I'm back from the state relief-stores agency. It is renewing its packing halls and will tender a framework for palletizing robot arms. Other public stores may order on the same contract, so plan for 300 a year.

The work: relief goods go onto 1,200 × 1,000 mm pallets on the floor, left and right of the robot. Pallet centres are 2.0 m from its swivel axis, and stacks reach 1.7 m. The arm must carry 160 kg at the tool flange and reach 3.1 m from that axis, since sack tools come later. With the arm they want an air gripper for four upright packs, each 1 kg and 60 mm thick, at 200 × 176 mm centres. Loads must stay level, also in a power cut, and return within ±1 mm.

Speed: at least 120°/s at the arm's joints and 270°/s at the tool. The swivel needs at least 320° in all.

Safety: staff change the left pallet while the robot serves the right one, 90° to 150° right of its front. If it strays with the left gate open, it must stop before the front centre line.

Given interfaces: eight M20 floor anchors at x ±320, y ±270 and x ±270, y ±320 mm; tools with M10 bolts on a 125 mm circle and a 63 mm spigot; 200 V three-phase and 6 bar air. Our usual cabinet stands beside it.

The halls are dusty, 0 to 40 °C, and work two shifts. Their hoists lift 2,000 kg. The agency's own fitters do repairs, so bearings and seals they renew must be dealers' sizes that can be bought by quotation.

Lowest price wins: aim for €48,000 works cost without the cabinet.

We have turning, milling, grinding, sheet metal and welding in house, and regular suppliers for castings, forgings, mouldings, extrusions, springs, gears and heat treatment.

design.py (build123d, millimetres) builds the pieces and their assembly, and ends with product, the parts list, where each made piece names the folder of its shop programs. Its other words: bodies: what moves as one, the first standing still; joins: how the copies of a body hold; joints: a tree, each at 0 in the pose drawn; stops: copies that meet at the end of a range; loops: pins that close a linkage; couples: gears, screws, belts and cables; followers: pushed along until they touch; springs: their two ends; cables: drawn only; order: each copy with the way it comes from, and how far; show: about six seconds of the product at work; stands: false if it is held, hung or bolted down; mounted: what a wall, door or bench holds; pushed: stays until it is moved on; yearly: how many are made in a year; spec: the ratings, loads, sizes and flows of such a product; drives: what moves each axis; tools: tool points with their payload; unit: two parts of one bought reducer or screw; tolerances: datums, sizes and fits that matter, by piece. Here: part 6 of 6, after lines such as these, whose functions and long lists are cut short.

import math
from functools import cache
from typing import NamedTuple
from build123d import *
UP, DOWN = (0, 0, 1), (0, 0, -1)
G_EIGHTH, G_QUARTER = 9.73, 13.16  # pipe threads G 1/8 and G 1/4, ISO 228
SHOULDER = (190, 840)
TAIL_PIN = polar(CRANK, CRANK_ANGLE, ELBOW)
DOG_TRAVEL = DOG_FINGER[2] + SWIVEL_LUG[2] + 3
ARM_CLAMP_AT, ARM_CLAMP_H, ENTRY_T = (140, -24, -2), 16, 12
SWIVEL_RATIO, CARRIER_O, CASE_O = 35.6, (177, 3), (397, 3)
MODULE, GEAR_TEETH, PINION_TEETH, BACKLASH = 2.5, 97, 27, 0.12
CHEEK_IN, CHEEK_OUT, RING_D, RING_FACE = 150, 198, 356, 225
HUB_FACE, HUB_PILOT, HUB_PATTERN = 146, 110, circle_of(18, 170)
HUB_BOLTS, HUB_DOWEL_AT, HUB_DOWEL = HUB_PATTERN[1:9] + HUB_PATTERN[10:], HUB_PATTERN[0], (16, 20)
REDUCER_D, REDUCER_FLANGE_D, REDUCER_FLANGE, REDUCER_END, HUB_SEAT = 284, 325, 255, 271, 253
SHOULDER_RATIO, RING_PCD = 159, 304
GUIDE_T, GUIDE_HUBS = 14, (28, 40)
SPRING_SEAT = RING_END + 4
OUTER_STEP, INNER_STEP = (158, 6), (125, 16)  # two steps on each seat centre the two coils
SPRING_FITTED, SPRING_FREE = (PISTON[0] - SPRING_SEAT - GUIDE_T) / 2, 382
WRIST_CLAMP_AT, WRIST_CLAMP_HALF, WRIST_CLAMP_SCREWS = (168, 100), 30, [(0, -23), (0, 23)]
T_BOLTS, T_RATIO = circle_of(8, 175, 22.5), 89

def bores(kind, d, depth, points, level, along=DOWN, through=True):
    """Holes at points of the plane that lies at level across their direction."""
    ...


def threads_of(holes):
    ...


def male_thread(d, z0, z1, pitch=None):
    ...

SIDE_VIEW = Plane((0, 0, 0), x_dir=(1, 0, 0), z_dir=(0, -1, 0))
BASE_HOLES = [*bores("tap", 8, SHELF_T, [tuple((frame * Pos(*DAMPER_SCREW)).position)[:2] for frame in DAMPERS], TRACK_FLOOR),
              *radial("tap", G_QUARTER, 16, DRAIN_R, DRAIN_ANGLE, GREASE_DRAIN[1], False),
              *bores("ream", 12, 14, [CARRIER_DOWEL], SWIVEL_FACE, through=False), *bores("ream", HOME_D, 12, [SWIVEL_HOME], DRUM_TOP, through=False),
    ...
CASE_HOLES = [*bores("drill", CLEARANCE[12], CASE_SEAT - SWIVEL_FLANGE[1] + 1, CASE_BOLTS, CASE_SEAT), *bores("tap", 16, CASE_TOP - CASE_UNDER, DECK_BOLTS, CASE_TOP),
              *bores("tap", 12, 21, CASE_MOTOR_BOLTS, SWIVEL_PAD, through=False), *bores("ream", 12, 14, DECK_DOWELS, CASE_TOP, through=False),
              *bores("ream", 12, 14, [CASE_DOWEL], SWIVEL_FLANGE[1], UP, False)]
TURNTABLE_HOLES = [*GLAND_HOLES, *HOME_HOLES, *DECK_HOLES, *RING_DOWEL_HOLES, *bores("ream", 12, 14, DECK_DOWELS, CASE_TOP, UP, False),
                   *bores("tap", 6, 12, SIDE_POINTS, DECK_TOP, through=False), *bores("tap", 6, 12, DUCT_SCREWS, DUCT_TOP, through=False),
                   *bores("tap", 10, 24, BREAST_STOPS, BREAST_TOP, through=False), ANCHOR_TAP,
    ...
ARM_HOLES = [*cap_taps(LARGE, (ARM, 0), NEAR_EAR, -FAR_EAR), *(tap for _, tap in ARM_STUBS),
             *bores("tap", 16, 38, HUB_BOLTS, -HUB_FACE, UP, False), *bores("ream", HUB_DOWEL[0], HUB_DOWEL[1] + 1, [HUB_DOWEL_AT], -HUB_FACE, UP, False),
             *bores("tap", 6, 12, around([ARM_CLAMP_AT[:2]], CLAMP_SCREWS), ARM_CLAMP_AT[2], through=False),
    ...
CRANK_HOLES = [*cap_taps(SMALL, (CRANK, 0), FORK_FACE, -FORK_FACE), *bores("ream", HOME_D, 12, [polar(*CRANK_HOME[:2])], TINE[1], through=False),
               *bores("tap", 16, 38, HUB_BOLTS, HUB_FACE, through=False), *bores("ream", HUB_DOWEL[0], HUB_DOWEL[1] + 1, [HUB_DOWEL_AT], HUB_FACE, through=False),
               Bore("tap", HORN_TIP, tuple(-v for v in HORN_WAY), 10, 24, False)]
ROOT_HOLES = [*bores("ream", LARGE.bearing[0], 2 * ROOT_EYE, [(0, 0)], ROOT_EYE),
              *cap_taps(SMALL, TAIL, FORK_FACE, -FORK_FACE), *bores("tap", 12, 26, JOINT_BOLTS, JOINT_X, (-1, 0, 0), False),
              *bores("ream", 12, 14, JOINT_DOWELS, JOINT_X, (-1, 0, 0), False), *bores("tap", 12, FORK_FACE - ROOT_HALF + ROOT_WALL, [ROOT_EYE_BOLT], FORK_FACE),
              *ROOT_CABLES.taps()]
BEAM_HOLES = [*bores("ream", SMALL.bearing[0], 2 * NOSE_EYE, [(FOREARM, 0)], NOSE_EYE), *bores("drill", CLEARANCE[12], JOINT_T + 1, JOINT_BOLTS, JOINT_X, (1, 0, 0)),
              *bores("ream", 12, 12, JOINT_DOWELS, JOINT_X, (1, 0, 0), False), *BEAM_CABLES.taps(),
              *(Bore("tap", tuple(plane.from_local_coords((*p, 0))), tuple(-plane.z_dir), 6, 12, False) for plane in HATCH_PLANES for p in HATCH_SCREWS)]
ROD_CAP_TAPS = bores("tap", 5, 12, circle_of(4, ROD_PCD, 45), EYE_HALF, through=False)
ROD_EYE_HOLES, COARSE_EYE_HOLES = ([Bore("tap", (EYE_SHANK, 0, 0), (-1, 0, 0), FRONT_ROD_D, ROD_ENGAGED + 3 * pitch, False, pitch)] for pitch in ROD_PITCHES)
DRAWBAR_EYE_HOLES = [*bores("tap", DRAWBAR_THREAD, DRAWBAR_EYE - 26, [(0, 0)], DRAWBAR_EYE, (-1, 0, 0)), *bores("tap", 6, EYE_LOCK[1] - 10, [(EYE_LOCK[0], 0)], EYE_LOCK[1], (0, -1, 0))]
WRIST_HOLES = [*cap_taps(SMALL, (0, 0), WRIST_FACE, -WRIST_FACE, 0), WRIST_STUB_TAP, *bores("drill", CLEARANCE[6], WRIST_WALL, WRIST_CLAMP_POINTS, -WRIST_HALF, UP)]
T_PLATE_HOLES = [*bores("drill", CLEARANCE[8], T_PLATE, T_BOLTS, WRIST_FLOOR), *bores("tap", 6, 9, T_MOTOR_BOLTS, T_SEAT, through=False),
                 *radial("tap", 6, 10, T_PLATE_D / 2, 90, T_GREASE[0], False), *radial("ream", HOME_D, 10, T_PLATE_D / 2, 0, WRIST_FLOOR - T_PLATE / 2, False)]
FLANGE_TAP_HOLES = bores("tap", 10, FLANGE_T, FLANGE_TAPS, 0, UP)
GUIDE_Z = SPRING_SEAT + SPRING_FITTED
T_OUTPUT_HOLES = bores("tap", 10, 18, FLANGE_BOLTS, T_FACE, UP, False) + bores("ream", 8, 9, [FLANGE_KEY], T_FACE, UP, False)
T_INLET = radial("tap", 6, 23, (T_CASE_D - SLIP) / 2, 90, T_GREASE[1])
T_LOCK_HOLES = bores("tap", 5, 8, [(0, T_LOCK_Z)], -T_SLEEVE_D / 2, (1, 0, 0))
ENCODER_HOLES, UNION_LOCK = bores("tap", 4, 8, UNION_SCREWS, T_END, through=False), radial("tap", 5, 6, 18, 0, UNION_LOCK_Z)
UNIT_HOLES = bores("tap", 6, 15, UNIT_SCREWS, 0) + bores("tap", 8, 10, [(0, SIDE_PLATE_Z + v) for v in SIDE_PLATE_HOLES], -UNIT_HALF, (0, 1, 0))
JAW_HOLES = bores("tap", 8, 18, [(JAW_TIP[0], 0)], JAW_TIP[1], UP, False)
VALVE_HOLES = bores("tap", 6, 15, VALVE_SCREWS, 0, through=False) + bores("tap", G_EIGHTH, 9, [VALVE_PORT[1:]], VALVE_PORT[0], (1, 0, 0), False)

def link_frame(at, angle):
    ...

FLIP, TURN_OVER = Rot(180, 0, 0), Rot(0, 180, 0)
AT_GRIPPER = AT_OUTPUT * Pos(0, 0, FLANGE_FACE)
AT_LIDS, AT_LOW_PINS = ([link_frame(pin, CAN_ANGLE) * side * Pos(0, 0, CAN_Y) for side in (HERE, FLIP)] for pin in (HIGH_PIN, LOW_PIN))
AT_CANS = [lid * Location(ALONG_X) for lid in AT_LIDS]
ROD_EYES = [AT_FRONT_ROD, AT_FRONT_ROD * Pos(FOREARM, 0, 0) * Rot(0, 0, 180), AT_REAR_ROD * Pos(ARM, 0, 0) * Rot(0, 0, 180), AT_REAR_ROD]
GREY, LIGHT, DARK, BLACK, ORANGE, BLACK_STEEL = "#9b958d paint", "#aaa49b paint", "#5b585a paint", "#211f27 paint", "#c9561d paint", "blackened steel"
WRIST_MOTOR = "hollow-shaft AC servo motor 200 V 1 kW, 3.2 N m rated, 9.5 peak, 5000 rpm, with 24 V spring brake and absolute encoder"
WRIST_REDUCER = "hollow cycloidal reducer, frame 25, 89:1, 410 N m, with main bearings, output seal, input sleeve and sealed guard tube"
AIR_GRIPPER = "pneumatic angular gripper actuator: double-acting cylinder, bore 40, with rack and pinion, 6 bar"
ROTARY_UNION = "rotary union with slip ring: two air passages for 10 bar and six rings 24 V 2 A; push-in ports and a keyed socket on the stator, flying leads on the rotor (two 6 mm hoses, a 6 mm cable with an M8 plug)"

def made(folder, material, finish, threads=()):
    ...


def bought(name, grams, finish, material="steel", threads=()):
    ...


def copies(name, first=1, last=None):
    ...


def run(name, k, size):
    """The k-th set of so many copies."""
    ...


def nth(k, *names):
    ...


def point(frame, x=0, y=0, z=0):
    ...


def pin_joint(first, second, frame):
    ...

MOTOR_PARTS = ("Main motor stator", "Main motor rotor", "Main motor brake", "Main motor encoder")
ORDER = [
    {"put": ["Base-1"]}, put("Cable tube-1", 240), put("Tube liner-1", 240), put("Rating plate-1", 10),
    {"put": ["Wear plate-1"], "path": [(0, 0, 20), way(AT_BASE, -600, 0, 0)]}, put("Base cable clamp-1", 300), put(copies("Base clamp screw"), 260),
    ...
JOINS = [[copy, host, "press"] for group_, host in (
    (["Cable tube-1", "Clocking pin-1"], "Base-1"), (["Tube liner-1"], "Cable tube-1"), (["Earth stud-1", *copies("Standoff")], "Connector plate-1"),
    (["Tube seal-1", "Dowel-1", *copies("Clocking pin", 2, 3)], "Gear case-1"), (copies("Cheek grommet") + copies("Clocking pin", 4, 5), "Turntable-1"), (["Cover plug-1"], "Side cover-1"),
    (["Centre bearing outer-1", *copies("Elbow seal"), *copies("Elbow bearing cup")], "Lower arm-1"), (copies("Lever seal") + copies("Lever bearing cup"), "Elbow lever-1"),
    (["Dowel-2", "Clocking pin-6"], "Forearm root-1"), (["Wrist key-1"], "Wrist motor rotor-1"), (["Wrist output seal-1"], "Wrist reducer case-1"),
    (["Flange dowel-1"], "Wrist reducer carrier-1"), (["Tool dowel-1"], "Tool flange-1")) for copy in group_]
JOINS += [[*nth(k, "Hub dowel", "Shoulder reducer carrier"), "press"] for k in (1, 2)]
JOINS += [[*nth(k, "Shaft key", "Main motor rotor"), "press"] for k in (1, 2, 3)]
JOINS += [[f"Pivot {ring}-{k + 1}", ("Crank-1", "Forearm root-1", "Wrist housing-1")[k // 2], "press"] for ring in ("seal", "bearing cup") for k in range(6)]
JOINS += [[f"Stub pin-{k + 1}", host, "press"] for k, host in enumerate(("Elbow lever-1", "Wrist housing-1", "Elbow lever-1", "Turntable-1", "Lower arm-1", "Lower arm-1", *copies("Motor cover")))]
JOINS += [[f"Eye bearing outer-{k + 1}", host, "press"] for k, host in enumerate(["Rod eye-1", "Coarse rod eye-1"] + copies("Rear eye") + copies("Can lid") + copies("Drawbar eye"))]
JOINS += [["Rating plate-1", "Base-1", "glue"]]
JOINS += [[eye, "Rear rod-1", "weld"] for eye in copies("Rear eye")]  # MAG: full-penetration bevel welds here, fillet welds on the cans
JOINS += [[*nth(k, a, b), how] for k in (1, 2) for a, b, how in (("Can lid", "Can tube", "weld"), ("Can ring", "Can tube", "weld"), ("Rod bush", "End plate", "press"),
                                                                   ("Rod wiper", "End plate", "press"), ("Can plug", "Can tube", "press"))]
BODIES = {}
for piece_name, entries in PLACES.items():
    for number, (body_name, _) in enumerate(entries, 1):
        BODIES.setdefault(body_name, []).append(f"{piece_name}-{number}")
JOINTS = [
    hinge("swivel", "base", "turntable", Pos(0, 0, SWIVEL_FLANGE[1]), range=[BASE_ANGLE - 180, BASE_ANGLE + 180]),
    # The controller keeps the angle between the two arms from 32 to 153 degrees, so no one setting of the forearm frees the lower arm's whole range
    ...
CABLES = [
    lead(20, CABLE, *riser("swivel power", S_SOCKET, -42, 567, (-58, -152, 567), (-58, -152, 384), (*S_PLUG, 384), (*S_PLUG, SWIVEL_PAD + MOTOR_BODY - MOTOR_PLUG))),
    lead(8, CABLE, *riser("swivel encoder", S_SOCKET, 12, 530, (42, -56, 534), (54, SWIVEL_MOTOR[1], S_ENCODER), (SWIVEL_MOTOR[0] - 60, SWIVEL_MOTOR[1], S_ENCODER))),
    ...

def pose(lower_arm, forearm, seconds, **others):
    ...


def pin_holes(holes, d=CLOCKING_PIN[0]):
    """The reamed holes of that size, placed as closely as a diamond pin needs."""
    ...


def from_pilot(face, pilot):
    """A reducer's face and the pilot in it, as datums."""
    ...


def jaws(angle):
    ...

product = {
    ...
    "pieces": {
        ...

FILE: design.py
        "Drawbar eye": made("drawbar_eye", "ductile iron", "#6f6a64 paint", threads_of(DRAWBAR_EYE_HOLES)),
        "Eye set screw": {"bought": "ISO4026 M6x16"},
        "Spring guide": made("spring_guide", "acetal (POM)", "white plastic"),
        "Outer spring": made("outer_spring", "spring steel", BLACK_STEEL),
        "Inner spring": made("inner_spring", "spring steel", BLACK_STEEL),
        "Wrist housing": made("wrist_housing", "aluminium A356", LIGHT, threads_of(WRIST_HOLES)),
        "Wrist cable clamp": bought("modular strain relief clamp for three leads, with two M6 inserts", 25, "black plastic", "PA6", threads_of(bores("tap", 6, ARM_CLAMP_H, WRIST_CLAMP_SCREWS, 0, UP))),
        "Wrist clamp screw": {"bought": "ISO4762 M6x25", "finish": BLACK_STEEL},
        "Wrist motor plate": made("wrist_motor_plate", "steel C45", GREY, threads_of(T_PLATE_HOLES)),
        "Vent plug": {"bought": "ISO4026 M6x8"},
        "Wrist motor stator": bought(WRIST_MOTOR, 3200, BLACK),
        "Wrist motor brake": bought(WRIST_MOTOR, 1200, BLACK),
        "Wrist motor encoder": bought(WRIST_MOTOR, 250, "#38363c paint", "aluminium", threads_of(ENCODER_HOLES)),
        "Wrist motor rotor": bought(WRIST_MOTOR, 2200, "steel"),
        "Rotary union stator": bought(ROTARY_UNION, 220, "aluminium", "aluminium"),
        "Rotary union rotor": bought(ROTARY_UNION, 180, "steel", threads=threads_of(UNION_LOCK)),
        "Union screw": {"bought": "ISO4762 M4x10", "finish": BLACK_STEEL},
        "Union set screw": {"bought": "ISO4026 M5x6"},
        "Wrist key": bought("parallel key DIN 6885 A 6 x 6 x 25", 6, "steel"),
        "Wrist input sleeve": bought(WRIST_REDUCER, 240, "steel", threads=threads_of(T_LOCK_HOLES)),
        "Sleeve set screw": {"bought": "ISO4026 M5x6"},
        "Wrist motor O-ring": {"bought": "ORING 95x1.5", "material": "rubber NBR"},
        "Wrist case O-ring": {"bought": "ORING 158x2", "material": "rubber NBR"},
        "Wrist motor screw": {"bought": "ISO4762 M6x16", "finish": BLACK_STEEL},
        "Wrist reducer case": bought(WRIST_REDUCER, 4200, "#7d7972 paint", threads=threads_of(T_INLET)),
        "Wrist reducer carrier": bought(WRIST_REDUCER, 4500, "steel", threads=threads_of(T_OUTPUT_HOLES)),
        "Wrist output seal": bought(WRIST_REDUCER, 40, "black rubber", "rubber NBR"),
        "Wrist bolt": {"bought": "ISO4762 M8x50", "finish": BLACK_STEEL},
        "Tool flange": made("tool_flange", "steel C45", BLACK_STEEL, threads_of(FLANGE_TAP_HOLES)),
        "Flange dowel": bought("hardened diamond locating pin 8 x 15, shank p6, head g6", 5, "steel"),
        "Flange bolt": {"bought": "ISO4762 M10x20", "finish": BLACK_STEEL},
        "Tool dowel": {"bought": "ISO2338 10x20"},
        "Gripper hub": made("gripper_hub", "aluminium 6061-T6", "aluminium"),
        "Gripper plate": made("gripper_plate", "aluminium 6061-T6", "aluminium"),
        "Gripper bolt": {"bought": "ISO4762 M10x35", "finish": BLACK_STEEL},
        "Gripper body": bought(AIR_GRIPPER, 620, ORANGE, "aluminium", threads=threads_of(UNIT_HOLES)),
        "Gripper jaw": bought(AIR_GRIPPER, 330, ORANGE, "aluminium", threads=threads_of(JAW_HOLES)),
        "Valve block": bought("block of two 5/2 spring-return solenoid valves, 24 V 1 W, piped to close the jaws when unpowered", 450, "black plastic", "aluminium", threads=threads_of(VALVE_HOLES)),
        "Non-return valve": bought("non-return valve G 1/8 with push-in port for a 6 mm hose and push-button vent on its outlet side", 30, "nickel", "brass", threads=[male_thread(G_EIGHTH, 0, -8)]),
        "Unit screw": {"bought": "ISO4762 M6x20", "finish": BLACK_STEEL},
        "Guard plate": made("guard_plate", "aluminium 6061-T6", "#e6e2dc paint"),
        "Guard screw": {"bought": "ISO4762 M8x14", "finish": BLACK_STEEL},
        "Finger pad": made("finger_pad", "aluminium 6061-T6", BLACK),
        "Pad screw": {"bought": "ISO4762 M8x30", "finish": BLACK_STEEL},
        "Wear plate": made("wear_plate", "acetal (POM)", "white plastic"),
        "Band end": made("band_end", "acetal (POM)", "#b5262b plastic"),
        "Coarse rod eye": made("coarse_rod_eye", "ductile iron", GREY, threads_of(ROD_CAP_TAPS + COARSE_EYE_HOLES)),
    },
    "bodies": BODIES,
    "joins": JOINS,
    "joints": JOINTS,
    "loops": [pin_joint("link", "forearm", link_frame(TAIL_PIN, 0)), pin_joint("rear rod", "lever", ROD_EYES[2]), pin_joint("front rod", "wrist", ROD_EYES[1]),
              *(pin_joint(f"drawbar {k}", "turntable", AT_LOW_PINS[k - 1]) for k in (1, 2))],
    "couples": [
        {"follows": "centre gear", "drive": "swivel", "ratio": -SWIVEL_RATIO, "between": ["Swivel input sleeve-1", "Swivel reducer carrier-1"], "unit": True},
        {"follows": "swivel rotor", "drive": "centre gear", "ratio": -GEAR_TEETH / PINION_TEETH, "between": ["Pinion-1", "Centre gear-1"]},
        {"follows": "forearm rotor", "drive": "forearm", "ratio": SHOULDER_RATIO, "between": ["Shoulder input gear-1", "Shoulder reducer carrier-1"], "unit": True},
        {"follows": "lower arm rotor", "drive": "lower arm", "ratio": SHOULDER_RATIO, "between": ["Shoulder input gear-2", "Shoulder reducer carrier-2"], "unit": True},
        {"follows": "tool rotor", "drive": "tool", "ratio": T_RATIO, "between": ["Wrist input sleeve-1", "Wrist reducer carrier-1"], "unit": True},
        *({"follows": f"jaw {k}b", "drive": f"jaw {k}a", "ratio": 1, "between": run("Gripper jaw", k, 2)[::-1], "unit": True} for k in range(1, 5)),
    ],
    "followers": [{"joint": "stop dog", "between": ["Stop dog-1", "Gear case-1"], "pushed": True}],
    "stops": [{"joint": "stop dog", "at": side * DOG_TRAVEL, "between": ["Stop dog-1", damper]} for side, damper in zip((-1, 1), copies("Crash damper"))],
    "springs": [{"copy": f"{coil} spring-{k + 2 * upper}", "from": [f"{('can', 'guide')[upper]} {k}", point(AT_CANS[k - 1], z=z + step)],
                 "to": [f"{('guide', 'drawbar')[upper]} {k}", point(AT_CANS[k - 1], z=z + SPRING_FITTED - step)]}
                for k in (1, 2) for coil, step in (("Outer", 0), ("Inner", OUTER_STEP[1])) for upper, z in enumerate((SPRING_SEAT, GUIDE_Z + GUIDE_T))],
    # Motor torque times ratio at 80% efficiency, no more than the reducer's rating. At worst, weight and payload ask 2,800 N m of the forearm's drive
    # and 6,900 of the lower arm's, of which the balancers take 4,800. The centre bearing passes the rear link's 21 kN from hub to hub,
    # which leaves each shoulder reducer about 5,000 N m of tilt at rest and 10,000 at the swivel's peak
    "drives": [
        {"joint": "swivel", "by": nth(1, *MOTOR_PARTS[:2]), "rated": 3130, "peak": 7840, "speed": 140, "brake": True},
        {"joint": "lower arm", "by": nth(3, *MOTOR_PARTS[:2]), "rated": 4450, "peak": 12250, "speed": 136, "brake": True},
        {"joint": "forearm", "by": nth(2, *MOTOR_PARTS[:2]), "rated": 4450, "peak": 12250, "speed": 136, "brake": True},
        {"joint": "tool", "by": ["Wrist motor stator-1", "Wrist motor rotor-1"], "rated": 225, "peak": 675, "speed": 305, "brake": True},
        *({"joint": f"jaw {k}a", "by": [f"Gripper body-{k}", f"Gripper jaw-{2 * k - 1}"], "rated": 12, "peak": 12, "speed": 200} for k in range(1, 5)),
    ],
    "tools": [{"on": "Tool flange-1", "at": point(AT_GRIPPER), "payload_kg": 160}],
    "order": ORDER,
    # The pins' holes are reamed in jigs that sit on the joint's face, and in its pilot where it has one
    "tolerances": {
        "Base": pin_holes(BASE_HOLES),
        "Gear case": pin_holes(CASE_HOLES),
        "Turntable": pin_holes(TURNTABLE_HOLES) | from_pilot(Location(SIDE_VIEW) * Pos(*SHOULDER, RING_FACE), REDUCER_D),
        "Crank": pin_holes(CRANK_HOLES, HUB_DOWEL[0]) | from_pilot(Pos(0, 0, HUB_FACE), HUB_PILOT),
        "Lower arm": pin_holes(ARM_HOLES, HUB_DOWEL[0]) | from_pilot(FLIP * Pos(0, 0, HUB_FACE), HUB_PILOT),
        "Forearm root": pin_holes(ROOT_HOLES),
        "Forearm beam": pin_holes(BEAM_HOLES),
    },
    # Rails, all from the cabinet, where their breakers and fuses are, through the connector plate:
    #   200 V three-phase from the servo amplifiers: 42 A rated and 120 A peak to each main motor, on paired 70 A contacts and 4 x 10 mm2 at 90 C,
    #     which bears 46 A in this bundle; 6 A and 17 A to the wrist motor, 4 x 1.5 mm2
    #   24 V from the brake relays: 1 A to each main brake and 0.4 A to the wrist's, a pair in each motor's power cable
    #   5 V from the servo board: 0.15 A and a serial pair to each encoder; 3.6 V from the battery through the backup board keeps their counts
    #   24 V from the user outputs, 0.5 A: the four valves, and the junction box on the turntable
    #   24 V stop circuit, two channels: the cabinet's stop buttons and the fence's gate drop the contactors and the brakes. The zone switch bridges the gate
    #     of the left pallet station only while it senses the band, so a swing out of the right sector, a lost band or a broken wire stops the robot
    #   earth: a core to each motor's frame, and a wire from the plate's stud to the base's earth screw, which also takes the site's earth
    #   air at 6 bar: one line through the rotary union and a non-return valve to each valve block, and two from there to each cylinder;
    #     the one that is fed while its valve is unpowered closes the jaws
    # Each socket carries one main motor with its brake and encoder; the first also the stop circuit, the third also the wrist's motor.
    # All leads are robot cable for 360 degrees of twist a metre; the swivel asks 295 at most, over the 0.61 m or more that lie loose between its two clamps.
    # Elsewhere they are tied in bundles, and the ties are left out
    "cables": CABLES,
    "show": [pose(32, 12, 0.9, **jaws(-15)), {"move": jaws(12), "seconds": 0.3}, pose(8, 48, 0.8), {"move": {"swivel": -125, "tool": 180}, "seconds": 1.4},
             pose(52, 36, 0.8), {"move": jaws(-15), "seconds": 0.3}, pose(10, 44, 0.7), pose(0, 0, 1.4, swivel=0, tool=0, **jaws(0))],
    "stands": False,
    "mounted": ["Base-1"],
    # Mass: an estimate of 1,600 kg for the arm, and 20 kg of gripper
    "spec": {"grams": 1620000, "volts": 200, "mates": [["Tool flange-1", "PCD 125"]],
             "loads": [{"on": "Tool flange-1", "newtons": 1570, "way": DOWN, "at": point(AT_GRIPPER)}]},
}
